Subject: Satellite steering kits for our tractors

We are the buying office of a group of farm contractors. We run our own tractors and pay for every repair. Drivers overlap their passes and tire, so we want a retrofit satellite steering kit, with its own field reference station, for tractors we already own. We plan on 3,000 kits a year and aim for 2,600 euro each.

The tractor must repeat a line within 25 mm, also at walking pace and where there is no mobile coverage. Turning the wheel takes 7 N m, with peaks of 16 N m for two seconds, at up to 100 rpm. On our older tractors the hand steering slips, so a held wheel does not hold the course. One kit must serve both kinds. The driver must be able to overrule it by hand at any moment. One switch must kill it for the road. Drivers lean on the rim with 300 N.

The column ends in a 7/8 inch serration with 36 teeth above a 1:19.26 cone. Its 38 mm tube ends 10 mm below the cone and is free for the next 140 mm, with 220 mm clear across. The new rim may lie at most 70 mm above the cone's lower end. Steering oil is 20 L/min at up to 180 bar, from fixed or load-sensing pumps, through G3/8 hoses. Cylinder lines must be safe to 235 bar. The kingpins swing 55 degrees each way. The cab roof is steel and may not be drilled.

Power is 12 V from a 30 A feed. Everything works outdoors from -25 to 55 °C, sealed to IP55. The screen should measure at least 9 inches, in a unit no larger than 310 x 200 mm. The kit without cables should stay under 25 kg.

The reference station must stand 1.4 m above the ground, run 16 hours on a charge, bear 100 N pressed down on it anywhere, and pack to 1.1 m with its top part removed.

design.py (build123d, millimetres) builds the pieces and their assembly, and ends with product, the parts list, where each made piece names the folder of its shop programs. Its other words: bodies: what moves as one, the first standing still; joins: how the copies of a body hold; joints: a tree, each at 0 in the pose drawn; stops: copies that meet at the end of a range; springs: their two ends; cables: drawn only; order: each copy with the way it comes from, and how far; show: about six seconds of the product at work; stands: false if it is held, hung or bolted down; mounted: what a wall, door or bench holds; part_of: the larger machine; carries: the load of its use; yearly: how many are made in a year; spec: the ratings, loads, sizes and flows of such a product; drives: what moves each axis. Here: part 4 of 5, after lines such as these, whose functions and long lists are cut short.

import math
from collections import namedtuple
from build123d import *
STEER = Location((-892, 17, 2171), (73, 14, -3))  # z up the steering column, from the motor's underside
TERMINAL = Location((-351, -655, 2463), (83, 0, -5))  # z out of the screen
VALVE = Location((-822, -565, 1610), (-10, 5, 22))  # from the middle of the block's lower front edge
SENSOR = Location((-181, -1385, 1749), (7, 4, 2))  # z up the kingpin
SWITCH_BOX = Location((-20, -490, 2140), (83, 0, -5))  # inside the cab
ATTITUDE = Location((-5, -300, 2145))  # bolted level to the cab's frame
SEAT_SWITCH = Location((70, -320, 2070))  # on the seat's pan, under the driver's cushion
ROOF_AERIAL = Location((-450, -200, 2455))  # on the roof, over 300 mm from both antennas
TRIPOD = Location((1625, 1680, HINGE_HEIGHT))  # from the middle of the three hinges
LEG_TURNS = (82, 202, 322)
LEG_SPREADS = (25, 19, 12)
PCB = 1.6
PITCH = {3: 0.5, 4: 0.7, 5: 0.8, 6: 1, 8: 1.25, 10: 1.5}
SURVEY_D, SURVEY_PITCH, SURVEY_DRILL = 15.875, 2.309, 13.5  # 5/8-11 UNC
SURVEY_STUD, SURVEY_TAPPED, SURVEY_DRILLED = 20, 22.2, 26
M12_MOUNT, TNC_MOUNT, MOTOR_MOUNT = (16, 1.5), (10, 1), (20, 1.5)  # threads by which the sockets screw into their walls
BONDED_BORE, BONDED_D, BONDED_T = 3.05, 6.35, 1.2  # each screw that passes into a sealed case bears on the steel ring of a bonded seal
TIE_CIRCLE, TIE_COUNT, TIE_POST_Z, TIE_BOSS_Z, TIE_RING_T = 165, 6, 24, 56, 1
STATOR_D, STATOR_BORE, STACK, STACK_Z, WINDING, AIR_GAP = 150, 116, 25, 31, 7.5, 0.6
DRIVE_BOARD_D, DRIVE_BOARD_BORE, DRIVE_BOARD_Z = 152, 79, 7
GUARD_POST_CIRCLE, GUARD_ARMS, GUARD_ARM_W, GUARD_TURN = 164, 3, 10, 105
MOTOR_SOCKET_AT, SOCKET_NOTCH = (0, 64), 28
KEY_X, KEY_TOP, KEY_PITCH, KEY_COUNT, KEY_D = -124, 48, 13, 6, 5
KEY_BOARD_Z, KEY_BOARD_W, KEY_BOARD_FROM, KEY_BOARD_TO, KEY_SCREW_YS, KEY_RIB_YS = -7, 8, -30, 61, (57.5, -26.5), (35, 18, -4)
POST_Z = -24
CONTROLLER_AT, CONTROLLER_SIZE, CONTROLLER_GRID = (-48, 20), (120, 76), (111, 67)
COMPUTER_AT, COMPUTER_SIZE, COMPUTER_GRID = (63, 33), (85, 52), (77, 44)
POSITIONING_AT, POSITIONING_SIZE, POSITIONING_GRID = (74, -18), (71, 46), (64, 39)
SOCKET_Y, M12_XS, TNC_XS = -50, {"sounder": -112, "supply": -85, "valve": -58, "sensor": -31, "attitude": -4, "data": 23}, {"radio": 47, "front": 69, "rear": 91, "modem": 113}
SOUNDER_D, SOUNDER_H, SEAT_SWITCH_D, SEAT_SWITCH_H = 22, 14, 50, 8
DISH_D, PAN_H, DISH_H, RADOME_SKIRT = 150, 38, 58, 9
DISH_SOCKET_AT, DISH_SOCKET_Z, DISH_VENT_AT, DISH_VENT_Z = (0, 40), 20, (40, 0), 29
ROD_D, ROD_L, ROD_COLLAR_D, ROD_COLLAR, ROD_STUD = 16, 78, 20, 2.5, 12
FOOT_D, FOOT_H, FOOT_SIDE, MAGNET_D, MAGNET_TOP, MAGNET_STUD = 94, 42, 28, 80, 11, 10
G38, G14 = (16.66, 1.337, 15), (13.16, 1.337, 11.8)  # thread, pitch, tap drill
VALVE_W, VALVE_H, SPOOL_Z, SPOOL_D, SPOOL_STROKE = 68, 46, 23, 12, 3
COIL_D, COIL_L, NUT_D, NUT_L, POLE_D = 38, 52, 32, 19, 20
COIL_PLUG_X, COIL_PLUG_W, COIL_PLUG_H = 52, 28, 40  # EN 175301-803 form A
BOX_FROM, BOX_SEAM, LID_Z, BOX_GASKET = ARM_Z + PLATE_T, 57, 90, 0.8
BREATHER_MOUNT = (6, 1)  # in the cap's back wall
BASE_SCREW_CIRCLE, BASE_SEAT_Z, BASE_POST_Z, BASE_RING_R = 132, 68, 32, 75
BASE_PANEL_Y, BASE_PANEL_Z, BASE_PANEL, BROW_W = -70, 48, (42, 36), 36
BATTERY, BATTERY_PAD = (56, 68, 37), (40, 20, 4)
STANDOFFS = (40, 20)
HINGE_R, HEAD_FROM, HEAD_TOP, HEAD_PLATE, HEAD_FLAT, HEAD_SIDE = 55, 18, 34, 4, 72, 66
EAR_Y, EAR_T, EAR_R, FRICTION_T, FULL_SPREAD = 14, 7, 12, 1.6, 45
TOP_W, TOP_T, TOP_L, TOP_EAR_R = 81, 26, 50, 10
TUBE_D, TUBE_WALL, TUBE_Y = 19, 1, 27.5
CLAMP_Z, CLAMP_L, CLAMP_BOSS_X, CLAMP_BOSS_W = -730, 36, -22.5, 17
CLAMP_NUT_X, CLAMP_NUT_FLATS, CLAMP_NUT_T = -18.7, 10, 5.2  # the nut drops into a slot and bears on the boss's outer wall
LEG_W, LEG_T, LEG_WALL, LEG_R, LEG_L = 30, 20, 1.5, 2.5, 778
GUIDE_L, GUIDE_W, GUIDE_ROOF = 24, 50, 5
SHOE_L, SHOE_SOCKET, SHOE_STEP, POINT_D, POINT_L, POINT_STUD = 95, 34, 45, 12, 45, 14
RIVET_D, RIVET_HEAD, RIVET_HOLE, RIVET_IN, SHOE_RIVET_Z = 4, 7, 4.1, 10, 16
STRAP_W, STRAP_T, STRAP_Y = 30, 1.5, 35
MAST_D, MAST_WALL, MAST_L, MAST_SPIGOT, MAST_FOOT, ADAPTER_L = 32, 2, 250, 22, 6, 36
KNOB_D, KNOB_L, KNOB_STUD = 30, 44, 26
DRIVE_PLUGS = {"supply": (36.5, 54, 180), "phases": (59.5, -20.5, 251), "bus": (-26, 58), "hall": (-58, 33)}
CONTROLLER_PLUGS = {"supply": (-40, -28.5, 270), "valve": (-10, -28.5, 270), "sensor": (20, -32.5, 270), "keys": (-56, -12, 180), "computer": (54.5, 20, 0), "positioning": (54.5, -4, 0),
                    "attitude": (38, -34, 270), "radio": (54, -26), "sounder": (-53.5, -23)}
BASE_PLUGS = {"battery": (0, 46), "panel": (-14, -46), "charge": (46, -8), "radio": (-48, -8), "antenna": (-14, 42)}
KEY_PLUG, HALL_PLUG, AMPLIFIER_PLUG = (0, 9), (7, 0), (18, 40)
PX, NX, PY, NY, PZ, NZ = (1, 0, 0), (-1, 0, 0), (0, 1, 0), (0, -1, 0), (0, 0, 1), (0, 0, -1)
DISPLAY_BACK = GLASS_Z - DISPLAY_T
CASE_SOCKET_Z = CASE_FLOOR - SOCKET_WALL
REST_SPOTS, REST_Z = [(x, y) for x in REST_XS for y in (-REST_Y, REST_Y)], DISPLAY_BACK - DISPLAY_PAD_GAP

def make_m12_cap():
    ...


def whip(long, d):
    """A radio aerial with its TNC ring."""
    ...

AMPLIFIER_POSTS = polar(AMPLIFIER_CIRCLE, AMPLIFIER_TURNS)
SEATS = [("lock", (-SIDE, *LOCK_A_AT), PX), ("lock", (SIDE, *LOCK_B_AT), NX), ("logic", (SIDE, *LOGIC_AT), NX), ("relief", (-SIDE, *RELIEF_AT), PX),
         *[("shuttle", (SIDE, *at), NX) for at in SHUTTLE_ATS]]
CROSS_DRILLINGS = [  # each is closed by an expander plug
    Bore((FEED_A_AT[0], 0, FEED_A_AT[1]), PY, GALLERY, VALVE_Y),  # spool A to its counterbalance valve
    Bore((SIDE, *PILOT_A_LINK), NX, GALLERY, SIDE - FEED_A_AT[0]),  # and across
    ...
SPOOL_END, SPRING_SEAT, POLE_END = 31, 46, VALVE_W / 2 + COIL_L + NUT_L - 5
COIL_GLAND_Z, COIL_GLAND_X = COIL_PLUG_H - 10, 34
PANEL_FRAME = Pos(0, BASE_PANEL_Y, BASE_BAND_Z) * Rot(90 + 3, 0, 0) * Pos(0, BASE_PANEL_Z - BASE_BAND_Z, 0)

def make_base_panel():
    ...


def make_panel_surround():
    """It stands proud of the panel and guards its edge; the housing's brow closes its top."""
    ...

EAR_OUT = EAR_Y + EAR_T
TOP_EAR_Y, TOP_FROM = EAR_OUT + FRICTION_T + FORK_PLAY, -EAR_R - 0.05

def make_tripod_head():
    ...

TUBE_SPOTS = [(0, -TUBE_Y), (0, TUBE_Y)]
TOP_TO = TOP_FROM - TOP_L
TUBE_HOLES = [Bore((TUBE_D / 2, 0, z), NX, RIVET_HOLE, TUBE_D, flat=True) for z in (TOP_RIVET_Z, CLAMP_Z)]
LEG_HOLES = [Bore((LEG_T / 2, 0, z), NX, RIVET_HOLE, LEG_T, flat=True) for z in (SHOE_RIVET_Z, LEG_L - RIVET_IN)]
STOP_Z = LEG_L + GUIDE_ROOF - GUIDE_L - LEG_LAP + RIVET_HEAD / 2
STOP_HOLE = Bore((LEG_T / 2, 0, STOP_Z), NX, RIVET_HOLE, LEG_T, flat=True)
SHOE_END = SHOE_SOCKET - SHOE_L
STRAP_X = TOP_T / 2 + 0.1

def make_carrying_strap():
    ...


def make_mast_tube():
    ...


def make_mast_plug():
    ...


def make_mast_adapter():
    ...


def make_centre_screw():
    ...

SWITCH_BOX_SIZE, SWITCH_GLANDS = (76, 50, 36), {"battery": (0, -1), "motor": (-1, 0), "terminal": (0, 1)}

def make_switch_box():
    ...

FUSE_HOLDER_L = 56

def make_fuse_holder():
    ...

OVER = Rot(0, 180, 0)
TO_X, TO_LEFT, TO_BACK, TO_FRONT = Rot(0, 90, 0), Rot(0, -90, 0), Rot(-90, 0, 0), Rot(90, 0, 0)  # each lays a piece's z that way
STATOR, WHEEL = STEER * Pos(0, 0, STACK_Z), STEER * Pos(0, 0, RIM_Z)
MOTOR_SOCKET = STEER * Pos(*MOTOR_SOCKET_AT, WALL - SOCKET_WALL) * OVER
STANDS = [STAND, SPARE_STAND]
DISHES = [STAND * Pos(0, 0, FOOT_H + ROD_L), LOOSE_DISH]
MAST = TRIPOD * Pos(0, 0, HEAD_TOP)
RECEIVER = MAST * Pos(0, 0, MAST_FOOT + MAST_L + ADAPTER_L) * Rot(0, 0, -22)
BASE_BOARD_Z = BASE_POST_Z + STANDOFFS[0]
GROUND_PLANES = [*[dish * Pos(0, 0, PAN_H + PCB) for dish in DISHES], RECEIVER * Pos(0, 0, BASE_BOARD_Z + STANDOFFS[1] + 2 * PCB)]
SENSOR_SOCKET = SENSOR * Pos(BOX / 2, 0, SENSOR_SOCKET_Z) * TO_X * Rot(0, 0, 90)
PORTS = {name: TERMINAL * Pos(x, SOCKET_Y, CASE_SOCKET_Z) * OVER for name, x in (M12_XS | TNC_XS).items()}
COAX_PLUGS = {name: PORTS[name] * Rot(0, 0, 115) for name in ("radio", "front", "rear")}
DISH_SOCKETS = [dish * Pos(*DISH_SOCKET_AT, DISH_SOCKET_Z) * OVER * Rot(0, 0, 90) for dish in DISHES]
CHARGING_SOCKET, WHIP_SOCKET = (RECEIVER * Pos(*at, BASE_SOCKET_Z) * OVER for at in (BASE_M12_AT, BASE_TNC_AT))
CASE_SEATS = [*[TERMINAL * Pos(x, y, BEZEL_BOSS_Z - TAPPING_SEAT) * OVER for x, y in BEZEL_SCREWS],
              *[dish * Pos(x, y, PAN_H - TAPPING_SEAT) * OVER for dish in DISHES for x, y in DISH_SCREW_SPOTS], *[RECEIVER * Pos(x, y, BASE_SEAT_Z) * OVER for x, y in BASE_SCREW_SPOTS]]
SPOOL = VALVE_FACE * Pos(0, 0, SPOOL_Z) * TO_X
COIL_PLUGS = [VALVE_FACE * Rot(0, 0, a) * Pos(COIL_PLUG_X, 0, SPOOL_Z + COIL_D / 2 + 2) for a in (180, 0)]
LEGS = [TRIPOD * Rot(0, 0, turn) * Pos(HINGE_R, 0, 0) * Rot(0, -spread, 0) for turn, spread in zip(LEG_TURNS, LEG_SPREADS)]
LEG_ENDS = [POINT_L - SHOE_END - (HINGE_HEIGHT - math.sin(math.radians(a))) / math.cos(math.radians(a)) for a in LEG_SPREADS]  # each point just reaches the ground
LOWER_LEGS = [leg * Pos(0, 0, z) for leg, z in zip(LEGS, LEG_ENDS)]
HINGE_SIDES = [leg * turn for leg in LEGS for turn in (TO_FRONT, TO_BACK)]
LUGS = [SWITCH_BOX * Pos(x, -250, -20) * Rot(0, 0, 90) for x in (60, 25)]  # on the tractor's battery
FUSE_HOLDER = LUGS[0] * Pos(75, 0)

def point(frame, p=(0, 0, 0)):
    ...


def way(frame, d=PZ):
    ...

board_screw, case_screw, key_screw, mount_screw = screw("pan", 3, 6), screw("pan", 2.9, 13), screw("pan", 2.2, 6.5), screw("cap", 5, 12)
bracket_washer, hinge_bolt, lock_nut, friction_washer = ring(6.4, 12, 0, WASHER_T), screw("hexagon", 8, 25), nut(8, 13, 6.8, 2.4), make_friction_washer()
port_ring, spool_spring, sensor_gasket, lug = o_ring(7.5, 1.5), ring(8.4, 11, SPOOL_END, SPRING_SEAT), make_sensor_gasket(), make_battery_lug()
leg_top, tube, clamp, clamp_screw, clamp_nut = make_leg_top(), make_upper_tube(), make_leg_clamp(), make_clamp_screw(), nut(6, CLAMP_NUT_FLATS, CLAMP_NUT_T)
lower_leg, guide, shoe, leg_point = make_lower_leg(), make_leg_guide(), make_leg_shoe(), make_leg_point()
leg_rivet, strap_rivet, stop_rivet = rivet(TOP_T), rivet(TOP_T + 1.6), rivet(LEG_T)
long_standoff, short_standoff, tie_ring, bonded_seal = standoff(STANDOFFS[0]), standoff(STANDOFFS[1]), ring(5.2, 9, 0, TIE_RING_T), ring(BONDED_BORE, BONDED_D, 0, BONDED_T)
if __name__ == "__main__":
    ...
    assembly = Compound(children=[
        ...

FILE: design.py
        *[RECEIVER * Pos(x, y, BASE_BOARD_Z + PCB) * short_standoff for x, y in AMPLIFIER_POSTS],  # Short standoff
        RECEIVER * PANEL_FRAME * make_base_panel(),  # Base panel-1
        RECEIVER * PANEL_FRAME * make_panel_surround(),  # Panel surround-1
        WHIP_SOCKET * whip(200, 16),  # Base aerial-1
        CHARGING_SOCKET * make_m12_cap(),  # Charging cap-1

        TRIPOD * Rot(0, 0, LEG_TURNS[0]) * make_tripod_head(),  # Tripod head-1
        MAST * Pos(0, 0, -HEAD_PLATE - 1.5) * make_centre_screw(),  # Centre screw-1
        MAST * make_mast_plug(),  # Mast plug-1
        MAST * Pos(0, 0, MAST_FOOT) * make_mast_tube(),  # Mast tube-1
        MAST * Pos(0, 0, MAST_FOOT + MAST_L) * make_mast_adapter(),  # Mast adapter-1
        *[side * Pos(0, 0, TOP_EAR_Y + EAR_T) * hinge_bolt for side in HINGE_SIDES],  # Hinge bolt
        *[side * Pos(0, 0, EAR_OUT) * friction_washer for side in HINGE_SIDES],  # Friction washer
        *[side * Pos(0, 0, EAR_Y) * OVER * lock_nut for side in HINGE_SIDES],  # Hinge nut
        *[leg * leg_top for leg in LEGS],  # Leg top
        *[leg * Pos(x, y) * tube for leg in LEGS for x, y in TUBE_SPOTS],  # Upper tube
        *[leg * Pos(0, 0, CLAMP_Z) * clamp for leg in LEGS],  # Leg clamp
        *[leg * Pos(CLAMP_NUT_X, 0, CLAMP_Z) * TO_X * clamp_nut for leg in LEGS],  # Clamp nut
        *[leg * Pos(-LEG_T / 2 - 16, 0, CLAMP_Z) * TO_LEFT * clamp_screw for leg in LEGS],  # Clamp screw
        *[leg * lower_leg for leg in LOWER_LEGS],  # Lower leg
        *[leg * Pos(0, 0, LEG_L) * guide for leg in LOWER_LEGS],  # Leg guide
        *[leg * shoe for leg in LOWER_LEGS],  # Leg shoe
        *[leg * Pos(0, 0, SHOE_END) * leg_point for leg in LOWER_LEGS],  # Leg point
        *[leg * Pos(TOP_T / 2, 0, h.at[2]) * TO_X * leg_rivet for leg in LOWER_LEGS for h in LEG_HOLES],  # Leg rivet
        *[leg * Pos(TOP_T / 2, -TUBE_Y, h.at[2]) * TO_X * leg_rivet for leg in LEGS for h in TUBE_HOLES],  # Leg rivet
        *[leg * Pos(TOP_T / 2, TUBE_Y, h.at[2]) * TO_X * leg_rivet for leg in LEGS[:2] for h in TUBE_HOLES],  # Leg rivet
        *[LEGS[2] * Pos(STRAP_X + STRAP_T, TUBE_Y, h.at[2]) * TO_X * strap_rivet for h in TUBE_HOLES],  # Strap rivet
        *[leg * Pos(*STOP_HOLE.at) * TO_X * stop_rivet for leg in LOWER_LEGS],  # Stop rivet
        LEGS[2] * Pos(0, STRAP_Y) * make_carrying_strap(),  # Carrying strap-1

        *[seat * bonded_seal for seat in CASE_SEATS],  # Sealing washer
        *[seat * Pos(0, 0, BONDED_T) * case_screw for seat in CASE_SEATS],  # Case screw
        SWITCH_BOX * make_switch_box(),  # Master switch box-1
        *[place * lug for place in LUGS],  # Battery lug
        FUSE_HOLDER * make_fuse_holder(),  # Main fuse holder-1
    ])


# ---------------------------------------------------------------- product

def made(name, material, finish, *threads, **more):
    return {name: {"folder": name.lower().replace(" ", "_"), "material": material, "finish": finish, **({"threads": list(threads)} if threads else {}), **more}}


def bought(name, what, material=None, finish=None, grams=None, *threads, **more):
    entry = {"bought": what, "material": material, "finish": finish, "grams": grams, "threads": list(threads), **more}
    return {name: {key: value for key, value in entry.items() if value}}


def thread(male, d, pitch, z0, z1):
    return {"male": male, "d": d, "pitch": pitch, "from": [0, 0, z0], "to": [0, 0, z1]}


def survey(male, z0, z1):
    return thread(male, SURVEY_D, SURVEY_PITCH, z0, z1)


def copies(name, first, last=None):
    """Copies 1 to first, or first to last."""
    return [f"{name}-{k}" for k in (range(first, last + 1) if last else range(1, first + 1))]


def put(what, frame, side=PZ, travel=60, **more):
    return {"put": [what] if isinstance(what, str) else what, "from": way(frame, side), "travel": travel, **more}


def sealed_screws(start, last, frame):
    return [put(copies(name, start, last), frame, NZ, 70) for name in ("Sealing washer", "Case screw")]


def first(copy):
    return {"put": [copy]}


def group(name, *steps):
    return {"group": name, "steps": list(steps)}


def patch_on_board(n):
    return group(f"patch {n}", first(f"Amplifier board-{n}"), put(f"Patch stack-{n}", GROUND_PLANES[n - 1]))


def cable(d, finish, *stations):
    """A station is a frame, a point and perhaps a direction in it; or a point of the harness."""
    through = [["frame", point(s[0], s[1]), *[way(s[0], v) for v in s[2:]]] if isinstance(s[0], Location) else ["frame", list(s)] for s in stations]
    return {"d": d, "finish": finish, "through": through}


M12_THREADS, M12_RING = (thread(True, *M12_MOUNT, -8, 0), thread(True, 12, 1, 3, 12)), thread(False, 12, 1, 3.5, 12)


def m12_pair(name, coding):
    return {**bought(f"{name} socket", f"sealed M12 panel socket on an M16 thread, {coding}", "brass, nickel plated", "nickel", 19, *M12_THREADS),
            **bought(f"{name} plug", f"moulded M12 cable plug, straight, {coding}", "pa66", "black plastic", 22, M12_RING)}


A380, AL6061, AL6063, NYLON = "aluminium A380", "aluminium 6061-T6", "aluminium 6063-T6", "PA6-GF30"
BLACK, ANODISED, YELLOW, SILVER, GREY = "#1d1e20 paint", "#1a1a1c anodised", "#d9a333 paint", "#c9cacd paint", "#a9abb0 paint"
ZINC = "zinc steel"
MOTOR = "frameless servo motor 150 x 25 wound for 12 V, bore 98, 7 N m at 10 A, 16 N m peak at 23 A, Hall sensors"
BIG_BEARING = "thin section bearing 50 x 65 x 7, radial, 6.1 kN"
MOUNT_KIT = "ball mount: 38 mm ball on a 75 mm square plate, double socket arm with wing screw, ball base for two M8"
VALVE_UNIT = "proportional solenoid valve 4/3, ISO 4401 size 03, 20 L/min, 250 bar, two coils 12 V 2 A"
POLE_THREADS = [{"male": True, "d": POLE_D, "pitch": 1, "from": [side * (VALVE_W / 2 + COIL_L), 0, SPOOL_Z], "to": [side * POLE_END, 0, SPOOL_Z]} for side in (-1, 1)]
COIL_SCREW = {"male": False, "d": 3, "pitch": PITCH[3], "from": [0, COIL_D / 2 + 2, COIL_PLUG_X - VALVE_W / 2], "to": [0, COIL_D / 2 - 4, COIL_PLUG_X - VALVE_W / 2]}

PIECES = {
    **made("Lower motor cover", A380, "#2b2c2f paint"), **made("Motor shell", A380, "#2b2c2f paint"), **made("Upper motor cover", A380, "#2b2c2f paint"),
    **made("Rotor hub", A380, "aluminium"), **made("Rotor shaft", "steel C45", "blackened steel"), **made("Spline sleeve", "alloy steel 42CrMo4", "blackened steel"),
    **made("Wheel flange", AL6061, ANODISED), **made("Spoke plate", "structural steel S355", "chrome"), **made("Rim ring", "mild steel S235", "chrome"),
    **made("Wheel grip", "foam", "#1b1b1d plastic"), **made("Hub pad", "ABS", "#121214 plastic"), **made("Hub badge", "aluminium 5052-H32", "aluminium"),
    **made("Reaction bracket", "mild steel S235", "zinc steel"), **made("Drive board", "FR4", "green"), **made("Lead guard", NYLON, "black plastic"),
    **bought("Stator stack", MOTOR, "laminated silicon steel", "steel", 877.2), **bought("Stator windings", MOTOR, "copper, potted", "copper", 710),
    **bought("Stator Hall ring", MOTOR, "glass-epoxy board", "green", 6.9), **bought("Magnet rotor", MOTOR, "steel ring with neodymium magnets", "nickel", 602.6),
    **bought("Encoder ring", "magnetic encoder ring 93 x 83 x 4, 32 axial poles, 0.68 T, 65536 steps a turn", "bonded neodymium", "black plastic", 33),
    **bought("Motor bearing outer ring", BIG_BEARING, "bearing steel", "ground steel", 30.5), **bought("Motor bearing inner ring", BIG_BEARING, "bearing steel", "ground steel", 20.7),
    **bought("Bearing wave spring", "wave spring washer for bearing 6810, 64.6 x 60.4 x 0.7, four waves, free height 4.1, 120 N at 1.3", "spring steel", "blackened steel", 2.3),
    **bought("Motor shaft seal", "rotary shaft seal 50 x 62 x 7, type A, nbr", "rubber", "black rubber", 12), **bought("Cover O-ring", "ORING 180x2"),
    **bought("Hub key", "parallel key DIN6885 A 6 x 6 x 20, steel C45", "steel C45", "steel", 5.3),
    **bought("Hub circlip", "shaft circlip DIN 471 54 x 2, groove 51 x 2.15", "spring steel", "blackened spring steel", 11.3, flexible=True),
    **bought("Motor socket", "sealed panel socket, 7 contacts, power pair 25 A, keyed", "brass, nickel plated", "nickel", 28, thread(True, *MOTOR_MOUNT, -7, 0), thread(True, 18, 1, 3, 14)),
    **bought("Motor plug", "sealed cable plug, 7 contacts, power pair 25 A, keyed", "pa66", "black plastic", 30, thread(False, 18, 1, 3.5, 14)),
    **bought("Tie sealing ring", "flat sealing ring DIN 7603 5 x 9 x 1, copper, for M5", "copper, annealed", "copper", 0.38),
    **bought("Motor tie screw", "ISO4762 M5x65", finish=ZINC), **bought("Flange screw, thread lock", "ISO4762 M5x20", finish=ZINC), **bought("Wheel screw, thread lock", "ISO10642 M5x14"),
    **bought("Bracket screw, thread lock", "ISO4762 M6x12", finish=ZINC), **bought("Bracket washer", "ISO7089 M6"), **bought("Board screw, thread lock", "ISO7045 M3x6"),
    **bought("Guard screw, thread lock", "ISO7045 M3x6"),
    **bought("Column saddle", "tube clamp half DIN 3015-1, group 5, 38 mm, aluminium", "aluminium", "aluminium", 110),
    **bought("Saddle bolt", "ISO4762 M6x80", finish=ZINC), **bought("Saddle nut", "ISO7040 M6"),

    **made("Terminal case", A380, SILVER), **made("Bezel", "PC-ABS", "#101012 plastic"), **made("Bezel gasket", "foam", "black rubber"),
    **made("Glass tape", "foam", "black rubber"), **made("Keypad", "silicone", "#3a3b3e plastic"), **made("Key board", "FR4", "green"), **made("Controller board", "FR4", "green"),
    **bought("Touch glass", "capacitive touch glass 235 x 143 x 1.1", "glass", "clear", 92),
    **bought("Display", "LCD module 10.1 inch, 1024 x 600, 235 x 143 x 5, with backlight, 5 V 3 W", "glass", "#eef1f4 plastic", 250),
    **bought("Computer module", "computer module, four cores 1.3 GHz, 16 GB, USB, 4G modem with eSIM and aerial socket, 5 V 4 W", "FR4", "green", 45),
    **bought("Positioning module", "RTK GNSS receiver module for two antennas, 71 x 46, 5 V 2 W", "FR4", "green", 25),
    **bought("Thermal pad", "thermal gap pad 36 x 30 x 8, 3 W/mK, 15 Shore 00", "silicone", "grey rubber", 20.6),
    **made("Display pad", "rubber EPDM", "black rubber"),
    **bought("Ball mount", MOUNT_KIT, "aluminium", "black paint", 170), **bought("Mount arm", MOUNT_KIT, "aluminium", "black paint", 240), **bought("Mount base", MOUNT_KIT, "aluminium", "black paint", 120),
    # At 0.35 N m a case screw gives 400 N; the base's ring takes 63 N of that, and the terminal's gasket and pads 43 N
    **bought("Case screw", "TAPPING 2.9x13", finish=ZINC), **bought("Sealing washer", "bonded seal 3.05 x 6.35 x 1.2, zinc-plated steel ring with a nitrile lip", "mild steel S235", ZINC, 0.19),
    **bought("Key board screw", "TAPPING 2.2x6.5"), **bought("Mount screw, thread lock", "ISO4762 M5x12", finish=ZINC),
    # No two M12 sockets of the terminal take the same plug
    **m12_pair("M12", "A-coded, 5 contacts, 60 V 4 A"), **m12_pair("Supply", "T-coded with the pins on the terminal, 4 contacts, 63 V 12 A"),
    **m12_pair("Coil lead", "B-coded, 5 contacts, 60 V 4 A"), **m12_pair("Attitude", "A-coded, 8 contacts, 30 V 2 A"),
    **bought("Data socket", "sealed USB-C panel socket on an M16 thread", "brass, nickel plated", "nickel", 19, *M12_THREADS),
    **bought("Data cap", "sealing cap for an M12 socket", "pa66", "black plastic", 2, M12_RING),
    **bought("TNC socket", "TNC panel socket, 50 ohm, sealed", "brass, nickel plated", "nickel", 10, thread(True, *TNC_MOUNT, -6, 0), thread(True, 11, 0.907, 3, 12)),
    **bought("TNC plug", "TNC cable plug, 50 ohm, angled", "brass, nickel plated", "black plastic", 16, thread(False, 11, 0.907, 3.5, 12)),
    **bought("Modem aerial", "stub aerial 700 to 2700 MHz with TNC plug", "TPE", "black rubber", 18, thread(False, 11, 0.907, 3.5, 12)),
    **bought("Terminal aerial", "whip aerial 915 MHz on a magnetic foot, with coaxial lead", "steel", "black paint", 150),
    **bought("Attitude sensor", "sealed attitude sensor with three-axis gyroscope, CAN, 5 V 0.3 W, with lead", "aluminium", "black paint", 110),
    **bought("Sounder", "sealed piezo panel sounder on an M16 thread, 6 to 28 V, 10 mA, 85 dB at 0.6 m, with lead", "pa66", "black plastic", 8, M12_THREADS[0]),
    **bought("Seat switch", "sealed self-adhesive seat switch, closed while the driver sits, with lead", "pa66", "black plastic", 20),

    **made("Antenna pan", A380, "#3a3b3d paint", survey(False, 0, SURVEY_TAPPED)), **made("Radome", "ASA", "#f1f1f1 plastic"), **made("Amplifier board", "FR4", "green"),
    **made("Antenna rod", AL6061, "aluminium", survey(True, ROD_L, ROD_L + SURVEY_STUD), thread(True, 8, PITCH[8], -ROD_STUD, 0)),
    **made("Antenna foot", A380, BLACK, thread(False, 8, PITCH[8], MAGNET_TOP, FOOT_H)),
    **bought("Patch stack", "stacked GNSS patch element, 1176, 1227 and 1575 MHz", "ceramic-filled laminate", "#d8d2bf plastic", 85),
    **bought("Radome O-ring", "O-ring 143 x 2, silicone, 40 Shore A", "silicone", "black rubber", 1.6),
    **bought("Vent membrane", "self-adhesive vent 8 mm, porous membrane laminated to a polyester carrier, IP67", "PET", "white plastic", 0.02),
    **bought("Pot magnet", "rubber-coated pot magnet 80 x 12 with M8 stud, 350 N", "ferrite in a steel pot", "black rubber", 260, thread(True, 8, PITCH[8], MAGNET_TOP, MAGNET_TOP + MAGNET_STUD)),
    **bought("Antenna lanyard", "plastic-coated steel rope lanyard 3 mm, 0.4 m, with a 17 mm eye and a snap hook", "steel", "black plastic", 40),

    **made("Manifold", AL6061, "aluminium"),
    **bought("Expander plug", "expander plug 7 x 7.5, pull type, 350 bar", "steel", "zinc steel", 2),
    # These two hold 1.3 times the 180 bar of the hand steering; 235 / (4.5 + 1) = 43 bar from the spool opens them
    **bought("Counterbalance valve", "counterbalance cartridge valve M16, load at the nose, valve in the middle, pilot by the thread, set to 235 bar, pilot ratio 4.5, with check, NBR seals", "steel", "zinc steel", 60, thread(True, 16, 1.5, -11, 0)),
    **bought("Logic valve", "logic cartridge valve M18, inlet at the nose, bypass in the middle, signal by the thread, 7 bar margin, NBR seals", "steel", "zinc steel", 75, thread(True, 18, 1.5, -11, 0)),
    **bought("Relief valve", "relief cartridge valve M18, pressure at the nose, tank at the side, adjustable to 180 bar, NBR seals", "steel", "zinc steel", 150, thread(True, 18, 1.5, -11, 0)),
    **bought("Shuttle valve", "shuttle cartridge valve M14, inlets at nose and middle, outlet by the thread with a 0.8 mm orifice, NBR seals", "steel", "zinc steel", 55, thread(True, 14, 1.5, -11, 0)),
    **bought("Gauge plug", "screw plug M10x1 with captive NBR seal, ISO 9974, 400 bar, hexagon socket 5", "mild steel S235", "zinc steel", 7.3, thread(True, 10, 1, -8, 0)),
    **bought("Signal outlet plug", "screw plug G1/4 with captive NBR seal, for ISO 1179 ports, 400 bar, hexagon socket 6", "mild steel S235", "zinc steel", 17, thread(True, *G14[:2], -10, 0)),
    **bought("Hose port cap", "protective plug G3/8", "LDPE", "#d6cf24 plastic", 2, thread(True, *G38[:2], -9, 0)),
    **bought("Signal port cap", "protective plug G1/4", "LDPE", "#d6cf24 plastic", 1, thread(True, *G14[:2], -9, 0)),
    **bought("Valve body", VALVE_UNIT, "cast iron", "#1f1f22 paint", 950, *POLE_THREADS), **bought("Valve plate", VALVE_UNIT, "aluminium", "#b5646c paint", 10),
    **bought("Valve spool", VALVE_UNIT, "hardened steel", "ground steel", 48), **bought("Centring spring", VALVE_UNIT, "spring steel", "steel", 2),
    **bought("Valve coil", VALVE_UNIT, "copper in a steel can", "chrome", 230, COIL_SCREW), **bought("Coil nut", VALVE_UNIT, "pa66", "black plastic", 12, thread(False, POLE_D, 1, 0, NUT_L - 5)),
    **bought("Black coil plug", VALVE_UNIT, "pa66", "black plastic", 22, thread(True, 3, PITCH[3], -5, 0)),
    **bought("Grey coil plug", VALVE_UNIT, "pa66", "#5c5e64 plastic", 22, thread(True, 3, PITCH[3], -5, 0)),
    **bought("Port O-ring", "ORING 7.5x1.5"), **bought("Valve screw", "ISO4762 M5x50", finish=ZINC),

    **made("Sensor housing", AL6061, GREY), **made("Sensor cap", AL6063, GREY), **made("Sensor lid", "aluminium 5052-H32", SILVER), **made("Sensor gasket", "rubber NBR", "black rubber"),
    **made("Sensor shaft", "stainless steel 303", "stainless steel"), **made("Sensor hub", AL6061, "aluminium"), **made("Hall board", "FR4", "green"),
    **made("Kingpin disc", "mild steel S235", "zinc steel"), **made("Sensor arm", "mild steel S235", "zinc steel"),
    **bought("Sensor bearing outer ring", "BEARING 6000"), **bought("Sensor bearing inner ring", "BEARING 6000"),
    **bought("Sensor magnet", "encoder magnet 6 x 2.5, diametrically magnetised, NdFeB N35SH", "neodymium, nickel plated", "nickel", 0.53),
    **bought("Shaft circlip", "shaft circlip DIN 471 10 x 1, groove 9.6 x 1.1", "spring steel", "blackened spring steel", 0.43, flexible=True),
    **bought("Bore circlip", "bore circlip DIN 472 26 x 1.2, groove 27.2 x 1.3", "spring steel", "blackened spring steel", 1.6, flexible=True),
    **bought("Sensor shaft seal", "rotary shaft seal 10 x 22 x 7, type AS, nbr", "rubber", "black rubber", 4.6),  # dust lip outward, with grease between the lips
    **bought("Sensor vent", "screw-in vent M6 x 1 with a hooded membrane and O-ring, IP69K", "pa66", "black plastic", 0.7, thread(True, *BREATHER_MOUNT, -6, 0)),
    **bought("Lid screw, thread lock", "ISO10642 M4x45", finish="blackened steel"), **bought("Arm screw, thread lock", "ISO7380 M4x12", finish=ZINC), **bought("Disc screw, thread lock", "ISO10642 M3x10", finish=ZINC), **bought("Hub set screw, thread lock", "ISO4026 M5x10", finish=ZINC),
    **bought("Sensor plug", "moulded M12 cable plug, 5 pins, low and angled", "TPU", "#2c2d30 plastic", 18, M12_RING),

    **made("Base housing", A380, GREY, survey(False, 0, SURVEY_TAPPED)), **made("Base radome", "ASA", "#f1f1f1 plastic"), **made("Bumper band", "rubber EPDM", "#85878a plastic"),
    **made("Panel surround", "rubber EPDM", "#85878a plastic"), **made("Base board", "FR4", "green"), **made("Battery pad", "foam", "black rubber"), **bought("Base O-ring", "O-ring 148 x 2, silicone, 40 Shore A", "silicone", "black rubber", 1.7),
    **bought("Battery pack", "lithium-ion battery 7.2 V 10.5 Ah 76 Wh, with protection, charger and thermistor", "cells in shrink sleeve", "#2d5fa8 plastic", 300),
    **bought("Long standoff", "brass board pillar M3 x 40 with a 6 mm stud", "brass", "brass", 8.5, thread(True, 3, 0.5, -6, 0), thread(False, 3, 0.5, 33, 40)),
    **bought("Short standoff", "brass board pillar M3 x 20 with a 6 mm stud", "brass", "brass", 4.3, thread(True, 3, 0.5, -6, 0), thread(False, 3, 0.5, 13, 20)),
    **bought("Base panel", "sealed membrane panel with display, five keys and two lamps, 3.3 V", "PET", "#f4f4f4 plastic", 8),
    **bought("Base aerial", "whip aerial 915 MHz with TNC plug", "TPE", "black rubber", 40, thread(False, 11, 0.907, 3.5, 12)),
    **bought("Charging cap", "sealing cap for an M12 socket", "pa66", "black plastic", 2, M12_RING),

    **made("Tripod head", A380, YELLOW), **made("Leg top", A380, YELLOW), **made("Upper tube", AL6063, "aluminium"), **made("Leg clamp", NYLON, "#d9a333 plastic"),
    **made("Lower leg", AL6063, "aluminium"), **made("Leg guide", NYLON, "#9a9b9e plastic"), **made("Leg shoe", A380, YELLOW, thread(False, 8, PITCH[8], SHOE_END, SHOE_END + POINT_STUD + 2)),
    **made("Leg point", "free-cutting steel 11SMnPb30", "zinc steel", thread(True, 8, PITCH[8], 0, POINT_STUD)),
    **made("Centre screw", AL6061, ANODISED, survey(True, 0, KNOB_STUD)), **made("Mast plug", AL6061, "aluminium", survey(False, 0, MAST_FOOT + MAST_SPIGOT)),
    **made("Mast tube", AL6063, ANODISED), **made("Mast adapter", AL6061, "aluminium", survey(True, ADAPTER_L, ADAPTER_L + SURVEY_STUD)),
    **bought("Hinge bolt", "ISO4017 M8x25"), **bought("Hinge nut", "ISO7040 M8"), **bought("Clamp nut", "ISO4032 M6"),
    **bought("Friction washer", "nylon shoulder washer for M8, 16 x 1.6, neck 10 x 6", "PA6", "white plastic", 0.5),
    **bought("Clamp screw", "wing screw M6 x 16 with plastic wings", "steel", "#c9962e plastic", 9, thread(True, 6, 1, -16, 0)),
    **bought("Leg rivet", "RIVET 4x26"), **bought("Stop rivet", "RIVET 4x20"), **bought("Strap rivet", "RIVET 4x27.6"),  # set on an orbital riveter, which leaves the tubes round
    **bought("Carrying strap", "shoulder strap 30 mm with buckle", "polyester webbing", "#1a1a1c fabric", 55),

    **bought("Master switch box", "sealed master switch box with two-pole 30 A stop rocker, a 25 A fuse behind one pole and a 4 A fuse behind the other, and glands, 12 V", "PA6", "#26272a plastic", 115),
    **bought("Battery lug", "ring terminal M8, 4 to 6 mm2", "copper, tinned", "tin", 3),
    **bought("Main fuse holder", "sealed in-line holder with a 30 A blade fuse, for 4 mm2", "PA6", "black plastic", 22),
}

BODIES = {
    "frame": [],
    "wheel": ["Rotor shaft-1", "Rotor hub-1", "Hub key-1", "Hub circlip-1", "Magnet rotor-1", "Encoder ring-1", *copies("Motor bearing inner ring", 2), "Spline sleeve-1", "Wheel flange-1",
              *copies("Flange screw, thread lock", 6), "Spoke plate-1", "Rim ring-1", "Wheel grip-1", *copies("Wheel screw, thread lock", 6), "Hub pad-1", "Hub badge-1"],
    "spool": ["Valve spool-1"],
    "disc": ["Sensor shaft-1", "Shaft circlip-1", "Sensor magnet-1", *copies("Sensor bearing inner ring", 2), "Sensor hub-1", "Hub set screw, thread lock-1", "Kingpin disc-1", *copies("Disc screw, thread lock", 3)],
}
JOINTS = [
    {"name": "steering", "type": "hinge", "on": "frame", "moves": "wheel", "at": point(STEER), "axis": way(STEER)},
    {"name": "spool", "type": "slide", "on": "frame", "moves": "spool", "at": point(SPOOL), "axis": way(SPOOL), "range": [-SPOOL_STROKE, SPOOL_STROKE]},
    {"name": "kingpin", "type": "hinge", "on": "frame", "moves": "disc", "at": point(SENSOR), "axis": way(SENSOR), "holds_by": "load"},  # no stop; 170 degrees are read
]
STOPS = [{"joint": "spool", "at": end, "between": ["Valve spool-1", "Valve body-1"]} for end in (-SPOOL_STROKE, SPOOL_STROKE)]

JOINS = [
    ["Stator stack-1", "Motor shell-1", "glue"], ["Magnet rotor-1", "Rotor hub-1", "glue"], ["Encoder ring-1", "Rotor hub-1", "glue"],
    ["Rotor hub-1", "Rotor shaft-1", "press"],  # shrunk on warm, over its key
    *[[ring_, "Rotor shaft-1", "press"] for ring_ in copies("Motor bearing inner ring", 2)],
    ["Motor shaft seal-1", "Lower motor cover-1", "press"], ["Motor shaft seal-2", "Upper motor cover-1", "press"],
    ["Rim ring-1", "Spoke plate-1", "weld"],  # MIG fillets at the three spoke ends; the hoop's own butt weld lies at the lower spoke
    ["Wheel grip-1", "Rim ring-1", "overmould"], ["Hub pad-1", "Spoke plate-1", "snap"], ["Hub badge-1", "Hub pad-1", "glue"],
    ["Glass tape-1", "Bezel-1", "glue"], ["Touch glass-1", "Glass tape-1", "glue"], ["Display-1", "Touch glass-1", "glue"], ["Thermal pad-1", "Terminal case-1", "glue"], ["Valve plate-1", "Valve body-1", "glue"],
    *[[f"Patch stack-{k}", f"Amplifier board-{k}", how] for k in (1, 2, 3) for how in ("glue", "solder")],  # its face is bonded, and its two pins are soldered before the board goes in
    *[[f"Vent membrane-{k}", case, "glue"] for k, case in enumerate(("Antenna pan-1", "Antenna pan-2", "Base housing-1"), 1)],
    *[[pad, "Terminal case-1", "glue"] for pad in copies("Display pad", len(REST_SPOTS))],
    *[[plug, "Manifold-1", "press"] for plug in copies("Expander plug", len(CROSS_DRILLINGS))],  # they slip in, and a pulled mandrel spreads their ribbed sleeves
    *[[f"Sensor bearing outer ring-{k}", "Sensor housing-1", "press"] for k in (1, 2)], *[[f"Sensor bearing inner ring-{k}", "Sensor shaft-1", "press"] for k in (1, 2)],
    ["Sensor shaft seal-1", "Sensor housing-1", "press"], ["Sensor magnet-1", "Sensor shaft-1", "glue"],
    ["Battery pad-1", "Battery pack-1", "glue"], ["Base panel-1", "Base housing-1", "glue"], ["Panel surround-1", "Base housing-1", "glue"],
    ["Bumper band-1", "Base housing-1", "press"],  # stretched on by hand
    ["Mast plug-1", "Mast tube-1", "glue"], ["Mast adapter-1", "Mast tube-1", "glue"],
]
LEG_STEPS = []
for k, leg in enumerate(LEGS):
    n, tubes, pair = k + 1, copies("Upper tube", 2 * k + 1, 2 * k + 2), (2 * k + 1, 2 * k + 2)
    lower_rivets = copies("Leg rivet", *pair)
    rivets = copies("Leg rivet", 2 * k + 7, 2 * k + 8) + (copies("Leg rivet", 2 * k + 13, 2 * k + 14) if k < 2 else copies("Strap rivet", 2))
    strap = ["Carrying strap-1"] if k == 2 else []
    inward, outward = TOP_TO - GUIDE_ROOF - LEG_ENDS[k] - LEG_L, LEG_ENDS[k] + STOP_Z - RIVET_HEAD / 2 - CLAMP_Z - CLAMP_L / 2
    BODIES[f"leg {n}"] = [f"Leg top-{n}", *tubes, f"Leg clamp-{n}", f"Clamp nut-{n}", f"Clamp screw-{n}", *rivets, *strap]
    BODIES[f"lower leg {n}"] = [f"Lower leg-{n}", f"Leg guide-{n}", f"Leg shoe-{n}", f"Leg point-{n}", f"Stop rivet-{n}", *lower_rivets]
    JOINTS += [{"name": f"leg spread {n}", "type": "hinge", "on": "frame", "moves": f"leg {n}", "at": point(leg), "axis": way(leg, NY), "lifted": True,
                "range": [-LEG_SPREADS[k], FULL_SPREAD - LEG_SPREADS[k]], "holds_by": [f"Friction washer-{pair[0]}", f"Leg top-{n}"]},
               {"name": f"leg length {n}", "type": "slide", "on": f"leg {n}", "moves": f"lower leg {n}", "at": point(leg, (0, 0, CLAMP_Z)), "axis": way(leg, NZ), "lifted": True,
                "range": [-inward, outward], "holds_by": [f"Clamp screw-{n}", f"Lower leg-{n}"]}]
    STOPS += [*[{"joint": f"leg spread {n}", "at": end, "between": [f"Leg top-{n}", "Tripod head-1"]} for end in JOINTS[-2]["range"]],
              {"joint": f"leg length {n}", "at": -inward, "between": [f"Leg guide-{n}", f"Leg top-{n}"]}, {"joint": f"leg length {n}", "at": outward, "between": [f"Stop rivet-{n}", f"Leg clamp-{n}"]}]
    LEG_STEPS += [
        group(f"clamp {n}", first(f"Leg clamp-{n}"), put(f"Clamp nut-{n}", leg, PZ, 30)),
        group(f"slider {n}", first(f"Lower leg-{n}"), put(f"Leg guide-{n}", leg), put([lower_rivets[1], f"Stop rivet-{n}"], leg, PX, 40)),
        group(f"leg {n}", first(f"Leg top-{n}"), put(tubes, leg, NZ), put(f"@slider {n}", leg, NZ, 480), put(f"@clamp {n}", leg, NZ, 520), *[put(s, leg, PX) for s in strap],
              put(rivets, leg, PX, 40), put(f"Leg shoe-{n}", leg, NZ), put(lower_rivets[0], leg, PX, 40), put(f"Leg point-{n}", leg, NZ, 30), put(f"Clamp screw-{n}", leg, NX, 30)),
        *[put(f"Friction washer-{m}", leg, side, 15) for m, side in zip(pair, (NY, PY))], put(f"@leg {n}", leg, NZ, 40),
        *[step for m, side in zip(pair, (NY, PY)) for step in (put(f"Hinge nut-{m}", TRIPOD * Rot(0, 0, LEG_TURNS[k]), NX, 25), put(f"Hinge bolt-{m}", leg, side, 30))]]

MOTOR_STEPS = [
    group("stator", first("Motor shell-1"), put(["Stator stack-1", "Stator windings-1", "Stator Hall ring-1"], STEER)),
    group("rotor", first("Rotor shaft-1"), put("Hub key-1", STEER, PX, 15), put("Rotor hub-1", STEER, PZ, 80), put("Hub circlip-1", STEER), put("Magnet rotor-1", STEER), put("Encoder ring-1", STEER, NZ, 25),
          put(["Motor bearing inner ring-1", "Motor bearing outer ring-1"], STEER, NZ, 25), put(["Motor bearing inner ring-2", "Motor bearing outer ring-2"], STEER, PZ, 30)),
    group("upper cover", first("Upper motor cover-1"), put("Motor shaft seal-2", STEER, NZ, 30), put("Cover O-ring-2", STEER, NZ, 10)),
    group("wheel", first("Spoke plate-1"), put("Rim ring-1", STEER), {"put": ["Wheel grip-1"], "in_place": "poured"}),
    group("column clamp", first("Reaction bracket-1"), *[put(part, STEER, PX) for part in ("Column saddle-1", "Column saddle-2", "Reaction bracket-2", copies("Bracket washer", 5, 6))],
          put(copies("Saddle bolt", 2), STEER, PX, 90), put(copies("Bracket washer", 7, 8), STEER, NX), put(copies("Saddle nut", 2), STEER, NX)),
    first("Lower motor cover-1"), put("Motor shaft seal-1", STEER), put("Cover O-ring-1", STEER), put("Motor socket-1", STEER, NZ),
    put("Drive board-1", STEER), put(copies("Board screw, thread lock", 4), STEER), put("Lead guard-1", STEER), put(copies("Guard screw, thread lock", GUARD_ARMS), STEER),
    put("@stator", STEER), put("@rotor", STEER, PZ, 80), put("Bearing wave spring-1", STEER), put("@upper cover", STEER),
    put(copies("Tie sealing ring", TIE_COUNT), STEER, NZ), put(copies("Motor tie screw", TIE_COUNT), STEER, NZ, 80), put("@column clamp", STEER, NZ), put(copies("Bracket washer", 4), STEER, NZ), put(copies("Bracket screw, thread lock", 4), STEER, NZ),
    put("Spline sleeve-1", STEER), put("Wheel flange-1", STEER), put(copies("Flange screw, thread lock", 6), STEER), put("@wheel", STEER), put(copies("Wheel screw, thread lock", 6), STEER),
    put("Hub pad-1", STEER), put("Hub badge-1", STEER), put("Motor plug-1", STEER, NZ)]
TERMINAL_STEPS = [
    group("front", first("Bezel-1"), put("Glass tape-1", TERMINAL, NZ), put("Touch glass-1", TERMINAL, NZ), put("Display-1", TERMINAL, NZ), put("Keypad-1", TERMINAL, NZ), put("Key board-1", TERMINAL, NZ),
          put(copies("Key board screw", 2), TERMINAL, NZ)),
    put("Terminal case-1", TERMINAL, NZ), put(["Supply socket-1", "Coil lead socket-1", "M12 socket-1", "Attitude socket-1", "Data socket-1", "Sounder-1", *copies("TNC socket", 4)], TERMINAL, NZ),
    put(["Thermal pad-1", *copies("Display pad", len(REST_SPOTS))], TERMINAL),
    put(["Controller board-1", "Computer module-1", "Positioning module-1"], TERMINAL), put(copies("Board screw, thread lock", 5, 16), TERMINAL), put("Bezel gasket-1", TERMINAL), put("@front", TERMINAL),
    *sealed_screws(1, 8, TERMINAL), put(["Ball mount-1", "Mount arm-1", "Mount base-1"], TERMINAL, NZ), put(copies("Mount screw, thread lock", 4), TERMINAL, NZ),
    put(["Supply plug-1", "Coil lead plug-1", "M12 plug-1", "Attitude plug-1", "Data cap-1", *copies("TNC plug", 3), "Modem aerial-1"], TERMINAL, NZ),
    put("Terminal aerial-1", ROOF_AERIAL), put("Attitude sensor-1", ATTITUDE), put("Seat switch-1", SEAT_SWITCH)]
ANTENNA_STEPS = [step for n, dish, stand in zip((1, 2), DISHES, STANDS) for step in (
    put(f"Antenna foot-{n}", stand), put(f"Pot magnet-{n}", stand, NZ, 30), put(f"Antenna lanyard-{n}", stand), put(f"Antenna rod-{n}", stand, PZ, 20),
    patch_on_board(n),
    group(f"antenna {n}", first(f"Antenna pan-{n}"), put(f"TNC socket-{n + 4}", dish, NZ), put(f"Vent membrane-{n}", dish), put(f"@patch {n}", dish), put(copies("Board screw, thread lock", 14 + 3 * n, 16 + 3 * n), dish),
          put(f"Radome O-ring-{n}", dish), put(f"Radome-{n}", dish), *sealed_screws(6 * n + 3, 6 * n + 8, dish), put(f"TNC plug-{n + 3}", dish, NZ, 20)),
    put(f"@antenna {n}", dish, PZ, 30))]
CARTRIDGES = [*copies("Counterbalance valve", 2), "Logic valve-1", "Relief valve-1", *copies("Shuttle valve", 2)]
VALVE_STEPS = [
    put("Manifold-1", VALVE), *[put(f"Expander plug-{k + 1}", VALVE, -Vector(h.along), 15) for k, h in enumerate(CROSS_DRILLINGS)],
    *[put(name, VALVE, -Vector(seat[2])) for name, seat in zip(CARTRIDGES, SEATS)], put("Gauge plug-1", VALVE, NY), put("Signal outlet plug-1", VALVE, PX), put(copies("Port O-ring", 4), VALVE),
    put(["Valve body-1", "Valve plate-1", "Valve spool-1", *copies("Centring spring", 2), *copies("Valve coil", 2), *copies("Coil nut", 2), "Black coil plug-1", "Grey coil plug-1"], VALVE),
    put(copies("Valve screw", 4), VALVE), put([*copies("Hose port cap", 5), "Signal port cap-1"], VALVE, NY)]
SENSOR_STEPS = [
    group("sensor shaft", first("Sensor shaft-1"), put("Sensor magnet-1", SENSOR), *[put([f"Sensor bearing inner ring-{k}", f"Sensor bearing outer ring-{k}"], SENSOR, NZ) for k in (2, 1)],
          put("Shaft circlip-1", SENSOR, NZ)),
    group("sensor cap", first("Sensor cap-1"), put("M12 socket-2", SENSOR, PX), put("Sensor vent-1", SENSOR, PY)),
    group("disc", first("Sensor hub-1"), put("Kingpin disc-1", SENSOR, NZ), put(copies("Disc screw, thread lock", 3), SENSOR, NZ)),
    put("Sensor housing-1", SENSOR), put("@sensor shaft", SENSOR), put("Bore circlip-1", SENSOR), put("Sensor shaft seal-1", SENSOR, NZ), put("Hall board-1", SENSOR), put(copies("Board screw, thread lock", 26, 27), SENSOR),
    put("Sensor arm-1", SENSOR, NZ), put(copies("Arm screw, thread lock", 4), SENSOR, NZ), put("@disc", SENSOR, NZ), put("Hub set screw, thread lock-1", SENSOR, NY),
    # A fixture now lines the disc's two large holes up with the arm, and zero and span are written through the Hall board's pads: 85 degrees each way give 10 and 90 per cent of the supply.
    put("Sensor gasket-1", SENSOR), put("@sensor cap", SENSOR), put("Sensor gasket-2", SENSOR), put("Sensor lid-1", SENSOR), put(copies("Lid screw, thread lock", 4), SENSOR), put("Sensor plug-1", SENSOR, PX)]
BASE_STEPS = [
    patch_on_board(3),
    group("receiver", first("Base housing-1"), put(["M12 socket-3", "TNC socket-7"], RECEIVER, NZ), put("Vent membrane-3", RECEIVER),
          put("Base panel-1", RECEIVER * PANEL_FRAME), put("Panel surround-1", RECEIVER * PANEL_FRAME), put("Battery pack-1", RECEIVER), put("Battery pad-1", RECEIVER),
          put(copies("Long standoff", 3), RECEIVER, PZ, 70), put("Base board-1", RECEIVER), put(copies("Short standoff", 3), RECEIVER), put("@patch 3", RECEIVER),
          put(copies("Board screw, thread lock", 23, 25), RECEIVER), put("Base O-ring-1", RECEIVER), put("Base radome-1", RECEIVER),
          *sealed_screws(21, 24, RECEIVER), put("Bumper band-1", RECEIVER)),
    group("mast", first("Mast tube-1"), put("Mast plug-1", MAST, NZ), put("Mast adapter-1", MAST)),
    put("Tripod head-1", TRIPOD), *LEG_STEPS, put("@mast", MAST), put("Centre screw-1", MAST, NZ), put("@receiver", MAST), put(["Base aerial-1", "Charging cap-1"], MAST, NZ, 20)]

def flat_plug(frame, spot, reach, high, across=0):
    """The mouth of a plug that lies on a board, and the way into it."""
    return frame * Pos(*spot[:2], PCB + high) * Rot(0, 0, spot[2]), (reach, across, 0), NX


def leaving(station):
    return station[0], station[1], -Vector(station[2])


def loom(lane, *points):
    """Cables that run together lie one behind the other."""
    return [(x, y + 7 * lane, z) for x, y, z in points]


def from_terminal(port, lane, aside=0):
    """From a plug on the terminal's back, under the mount's arm, and on to the cab pillar."""
    x = M12_XS[port] + aside
    return [(TERMINAL, (x, SOCKET_Y, CASE_SOCKET_Z - 48), NZ), (TERMINAL, (x + 35, SOCKET_Y + 14, -145 + 7 * lane)), (TERMINAL, (60, SOCKET_Y + 28, -160 + 7 * lane)), *loom(3 - lane, *PILLAR)]


def from_coax_plug(port, lane):
    return [(COAX_PLUGS[port], (14, 0, 18), PX), (TERMINAL, (TNC_XS[port] + 22, SOCKET_Y + 36, -72 - 5 * lane))]


def from_dish(k):
    return [(DISH_SOCKETS[k], (45, 0, 22), NX), (DISH_SOCKETS[k], (14, 0, 18), NX)]


def round_about(frame, r, z, start, end):
    """Stations on an arc about a frame's z axis."""
    steps = math.ceil(abs(end - start) / 30)
    return [(frame * Rot(0, 0, start + (end - start) * k / steps), (r, 0, z), PY if end > start else NY) for k in range(steps + 1)]


def key_loop(k):
    """The key lead lies in a loop under the display, below the controller board."""
    return [(TERMINAL, (x, y, z + k)) for x, y, z in ((-113, 1, -20), (-112.5, -14, -18), (-101, -24, -13), (-75, -24, -12.5), (-68, -30, -12.5), (-75, -36, -12.5), (-106, -34, -12.5),
                                                     (-115.5, -18, -12.5), (-115.5, -2, -14), (-119, 7 + k, -16.5))]


# Where the harness is tied to the tractor
PILLAR = [(-216, -484, 2472), (-120, -465, 2455), (-70, -455, 2310)]
BONNET = [(-80, -400, 2130), (-195, -425, 2010)]
ROOF = [(25, -520, 2320), (150, -605, 2275), (230, -760, 2335), (345, -775, 2330)]
RED, BLUE, SHEATH, COAX, RIBBON = "red plastic", "blue plastic", "black rubber", "#2a2a2c plastic", "#d9b36a plastic"
DRIVE, CONTROLLER = STEER * Pos(0, 0, DRIVE_BOARD_Z), TERMINAL * Pos(*CONTROLLER_AT, POST_Z)
COMPUTER, POSITIONING = TERMINAL * Pos(*COMPUTER_AT, POST_Z), TERMINAL * Pos(*POSITIONING_AT, POST_Z)
BASE_BOARD = RECEIVER * Pos(0, 0, BASE_BOARD_Z)
GLANDS = {name: SWITCH_BOX * Plane((i * (SWITCH_BOX_SIZE[0] / 2 + 12), j * (SWITCH_BOX_SIZE[1] / 2 + 12), -SWITCH_BOX_SIZE[2] / 2), x_dir=(j, -i, 0), z_dir=(i, j, 0)).location
          for name, (i, j) in SWITCH_GLANDS.items()}
M12_TAIL, TNC_TAIL = (0, 0, -10), (0, 0, -8)
CORES = ((-1, RED), (0, SHEATH), (1, BLUE))

# Rails
#   12 V, 27 A peak: tractor battery, 30 A fuse beside the plus lug, two 4 mm2 leads, master switch box. Its rocker is the stop and the road switch: it cuts motor, terminal and valve.
#     Motor and terminal each have a pole and a fuse of their own, so that with the rocker off the motor, turned by hand, cannot feed the terminal.
#   12 V, 10 A (23 A for the 2 s of peak torque), 25 A fuse: switch box, motor lead 2 x 2.5 mm2 with CAN, drive board, which blocks a reversed battery and clamps a load dump.
#   12 V, 4 A fuse: switch box, terminal lead with CAN, controller board with its own load dump clamp. It makes 5 V, 2 A for computer, display, positioning module and both sensors, and 3.3 V for itself.
#   3.3 V, 50 mA: positioning module or base board, up each coaxial lead to an amplifier board, which takes 27 mA.
#   7.2 V, 0.5 A: the base's own battery, switched by the panel's power key, base board, which makes 3.3 V; the battery charges through the capped M12 socket.
# Loads and inputs
#   Steering motor: three-phase bridge on the drive board, three phase leads; Hall ring by a five-core lead; the encoder chip is on the board.
#     The Hall lead has a five-way plug and the socket's CAN and serial lead a six-way one, so they cannot be swapped.
#   Valve coils, 2 A, one at a time: a high-side enable and two current-controlled PWM switches on the controller board, which reads both coils back; a twin lead to each coil plug.
#   Wheel angle sensor: three-core lead; the controller board reads signal and supply through like dividers and takes their ratio. Attitude sensor: CAN, four-core lead. Keys: resistor ladder, three-core lead.
#   Seat switch: twin lead on two contacts of the attitude plug; an empty seat or a broken lead ends the steering. Sounder, 10 mA: low-side switch on the controller board, two leads.
#   Display and touch: flat cable from the computer module, which also has the modem's aerial and the USB socket. Corrections: upright whip on the roof, coaxial lead to the controller board's radio.
#   There is no brake and no fan.
CABLES = [
    cable(4, RED, (LUGS[0], (21, 0, 3), PX), (FUSE_HOLDER, (-FUSE_HOLDER_L / 2, 0, 3), PX)),
    *[cable(4, colour, start, (lug_, (125, 10, 3)), (GLANDS["battery"], (x, 0, 35)), (GLANDS["battery"], (x, 0, 0), NZ))
      for start, lug_, colour, x in zip(((FUSE_HOLDER, (FUSE_HOLDER_L / 2, 0, 3), PX), (LUGS[1], (21, 0, 3), PX)), LUGS, (RED, SHEATH), (-2.2, 2.2))],
    cable(8, SHEATH, (GLANDS["motor"], (0, 0, 0), PZ), (-150, -430, 2135), (-290, -260, 2135), (-680, 110, 2150), (MOTOR_SOCKET, (-90, -20, 125)), (MOTOR_SOCKET, (-15, 0, 105)), (MOTOR_SOCKET, (0, 0, 50), NZ)),
    cable(6, SHEATH, *from_terminal("supply", 0), (GLANDS["terminal"], (0, 0, 60)), (GLANDS["terminal"], (0, 0, 0), NZ)),
    *[cable(4, SHEATH, *from_terminal("valve", 1 + k, 4 * k - 2), *loom(2 - k, *BONNET, (-600, -480, 1800)), *behind, (plug, (COIL_GLAND_X + 25, 22 * k, COIL_GLAND_Z - 5 * k)), (plug, (COIL_GLAND_X, 0, COIL_GLAND_Z), NX))
      for k, (plug, behind) in enumerate(((COIL_PLUGS[1], []), (COIL_PLUGS[0] * Pos(0, 0, 2 * COIL_GLAND_Z) * Rot(180, 0, 0), [(VALVE, (60, 130, 160)), (VALVE, (-75, 115, 170))])))],
    cable(5, SHEATH, *from_terminal("sensor", 3), *loom(0, *BONNET), (-160, -925, 1885), (-150, -1245, 1835), (SENSOR_SOCKET, (22, 0, 14), NX)),
    cable(5, SHEATH, *from_terminal("attitude", 4, -1.5), (ATTITUDE, (-10, -85, 40)), (ATTITUDE, (0, -34, 13), PY)),
    cable(3, SHEATH, *from_terminal("attitude", 5, 2.5), (SEAT_SWITCH, (-30, -115, 70)), (SEAT_SWITCH, (0, -SEAT_SWITCH_D / 2 - 8, SEAT_SWITCH_H / 2), PY)),
    *[cable(4, COAX, *from_coax_plug(port, k), *loom(-2 - k, *PILLAR[:2]), *loom(k, *ROOF), *from_dish(k)) for k, port in enumerate(("front", "rear"))],
    cable(4, COAX, *from_coax_plug("radio", 0), (TERMINAL, (62, 25, -190)), (ROOF_AERIAL, (25, -110, 5)), (ROOF_AERIAL, (0, -30, 4), PY)),

    *[cable(2.4, colour, (STEER, (2, MOTOR_SOCKET_AT[1] + y, 7), PZ), (STEER, (10, 61.5 + y, 15), (1, -0.45, 0)), flat_plug(DRIVE, DRIVE_PLUGS["supply"], 13, 2.7, -1.6 * y)) for colour, y in ((RED, 1.5), (SHEATH, -1.5))],
    cable(2, BLUE, (STEER, (-2, MOTOR_SOCKET_AT[1], 7), PZ), (STEER, (-13, 61, 18.5), (-1, -0.25, 0)), (DRIVE, (*DRIVE_PLUGS["bus"], PCB + 4), NZ)),
    *[cable(2.4, colour, leaving(flat_plug(DRIVE, DRIVE_PLUGS["phases"], 13, 2.7, 3.5 * (1 - k))), (STEER * Rot(0, 0, -44), (71 - 3 * k, 0, 15)), *round_about(STEER, 73 - 3 * k, 18.6, -60, -104 + 10 * k),
            (STEER * Rot(0, 0, -125 + 10 * k), (69, 0, STACK_Z - WINDING), (0, -1, 1))) for k, colour in enumerate((RED, "yellow plastic", BLUE))],
    cable(2, BLUE, (DRIVE, (*DRIVE_PLUGS["hall"], PCB + 4), PZ), *round_about(STEER, 57, 18.5, 168, 178), (STEER * Rot(0, 0, 185), (64.5, 0, 18.5), PX), *round_about(STEER, 72, 18, 179, 135),
          (STATOR * Rot(0, 0, 117), (64, 0, -WINDING - 1.2), (-0.4, -1, 0.8))),

    *[cable(2.2, colour, (PORTS[name], M12_TAIL, NZ), (TERMINAL, (M12_XS[name] + 2, SOCKET_Y + 8, -18), (0.4, 1, 0)), flat_plug(CONTROLLER, CONTROLLER_PLUGS[name], reach, 2.4))
      for name, colour, reach in (("supply", RED, 9), ("valve", BLUE, 9), ("sensor", "yellow plastic", 4.4), ("attitude", SHEATH, 2.5))],
    *[cable(0.9, colour, leaving(flat_plug(CONTROLLER, CONTROLLER_PLUGS["keys"], 2.5, 2.2, -1.25 * k)), *key_loop(k), (TERMINAL, (KEY_X, KEY_PLUG[1] + k, KEY_BOARD_Z - PCB - 4.2), PZ)) for k, colour in CORES],
    *[cable(0.9, colour, (PORTS["sounder"] * Pos(-0.6 * k, 0), M12_TAIL, NZ), (TERMINAL, (M12_XS["sounder"] + 2 + 0.6 * k, SOCKET_Y + 8, -20), (0.2, 1, 0)),
            (CONTROLLER * Pos(0.6 * k, -14), (*CONTROLLER_PLUGS["sounder"], PCB + 4)), (CONTROLLER * Pos(0.6 * k, -4), (*CONTROLLER_PLUGS["sounder"], PCB + 8), PY),
            (CONTROLLER * Pos(0.6 * k, 0), (*CONTROLLER_PLUGS["sounder"], PCB + 4), NZ)) for k, colour in CORES[::2]],
    cable(2, RED, leaving(flat_plug(CONTROLLER, CONTROLLER_PLUGS["computer"], 4.4, 2.6)), (COMPUTER, (-31, 5, PCB + 2.6), PX)),
    cable(2, RED, leaving(flat_plug(CONTROLLER, CONTROLLER_PLUGS["positioning"], 4.4, 2.6)), (POSITIONING, (-42, 20, PCB + 4)), (POSITIONING, (-24, 6, PCB + 2), PX)),
    cable(0.3, RIBBON, (COMPUTER, (31, 0, PCB + 2), PX), (COMPUTER, (35, 0, PCB + 4.5), PZ), (COMPUTER, (31, 0, PCB + 7), NX), (COMPUTER, (-25, 0, PCB + 7), NX), (COMPUTER, (-27, 0, PCB + 9), PZ),
          (COMPUTER, (-25, 0, PCB + 11), PX), (COMPUTER, (35, 0, PCB + 11), PX), (COMPUTER, (37, 0, DISPLAY_BACK - POST_Z), PZ)),
    cable(2.2, SHEATH, (PORTS["data"], M12_TAIL, NZ), (TERMINAL, (M12_XS["data"] + 4, SOCKET_Y + 14, -14), (0.3, 1, 0)), (COMPUTER, (-45, -28, PCB + 8.5), PY), (COMPUTER, (-31, -10, PCB + 3), PX)),
    cable(1.1, COAX, (PORTS["modem"], TNC_TAIL, NZ), (TERMINAL, (TNC_XS["modem"] + 7, SOCKET_Y + 6, -19)), (COMPUTER, (44, -30, PCB + 4), PY), (COMPUTER, (31, -14, PCB + 2), NX)),
    cable(1.1, COAX, (PORTS["radio"], TNC_TAIL, NZ), (TERMINAL, (TNC_XS["radio"] - 6, SOCKET_Y + 7, -19)), (CONTROLLER, (*CONTROLLER_PLUGS["radio"], PCB + 1.3), (-1, 1, -0.2))),
    *[cable(1.1, COAX, (PORTS[name], TNC_TAIL, NZ), (TERMINAL, (TNC_XS[name], SOCKET_Y + 7, -20), PY), (TERMINAL, (TNC_XS[name], POSITIONING_AT[1] - 17, POST_Z + PCB + 2), PY)) for name in ("front", "rear")],

    *[cable(1.1, COAX, (socket, TNC_TAIL, NZ), (dish, (6, DISH_SOCKET_AT[1] - 3, PAN_H - 4.5), (1, -0.7, 0)), *round_about(dish, 24, PAN_H - 6, 30, -180),
            (dish, (-AMPLIFIER_PLUG[0], AMPLIFIER_PLUG[1], PAN_H - 1.3), (0.2, 1, 0.2))) for socket, dish in zip(DISH_SOCKETS, DISHES)],
    *[cable(0.9, colour, (SENSOR_SOCKET * Pos(k, 0), M12_TAIL, NZ), (SENSOR, (-HALL_PLUG[0], k, BOX_SEAM + PCB + 4.2), NZ)) for k, colour in CORES],

    *[cable(1.4, colour, *[(frame * Pos(2 * k, 0), *station) for frame, *station in (
        (BASE_BOARD, (*BASE_PLUGS["battery"], PCB + 6), PZ), (BASE_BOARD, (0, 55, PCB + 13.5), PY), (BASE_BOARD, (0, 62.5, PCB + 5), NZ), (RECEIVER, (0, 56, BASE_POST_Z + 22)), (RECEIVER, (0, BATTERY[1] / 2, BASE_POST_Z + 16), NY))])
      for k, colour in CORES],
    *[cable(d, colour, (BASE_BOARD, (*BASE_PLUGS[name], PCB + high), PZ), (BASE_BOARD * Rot(0, 0, turn), (55, 0, PCB + high + 7.5), PX), (BASE_BOARD * Rot(0, 0, turn), (62.5, 0, PCB + high - 1), NZ), *rest)
      for d, colour, name, high, turn, rest in (
          (1.6, BLUE, "panel", 4, 253, [(RECEIVER, (-10, -55, BASE_PANEL_Z + 10)), (RECEIVER * PANEL_FRAME, (0, 0, -7), PZ), (RECEIVER * PANEL_FRAME, (0, 0, 0), PZ)]),
          (2, RED, "charge", 6, -10, [(CHARGING_SOCKET, M12_TAIL, PZ)]),
          (1.1, COAX, "radio", 1.3, 190, [(WHIP_SOCKET, TNC_TAIL, PZ)]))],
    cable(1.1, COAX, (BASE_BOARD, (*BASE_PLUGS["antenna"], PCB + 1.3), (1, -0.3, 0.3)), *round_about(BASE_BOARD * Pos(-10, 16), 18, PCB + STANDOFFS[1] / 2, 20, -190),
          (GROUND_PLANES[2] * OVER, (*AMPLIFIER_PLUG, PCB + 1.3), (-0.6, 1, -0.3))),
]
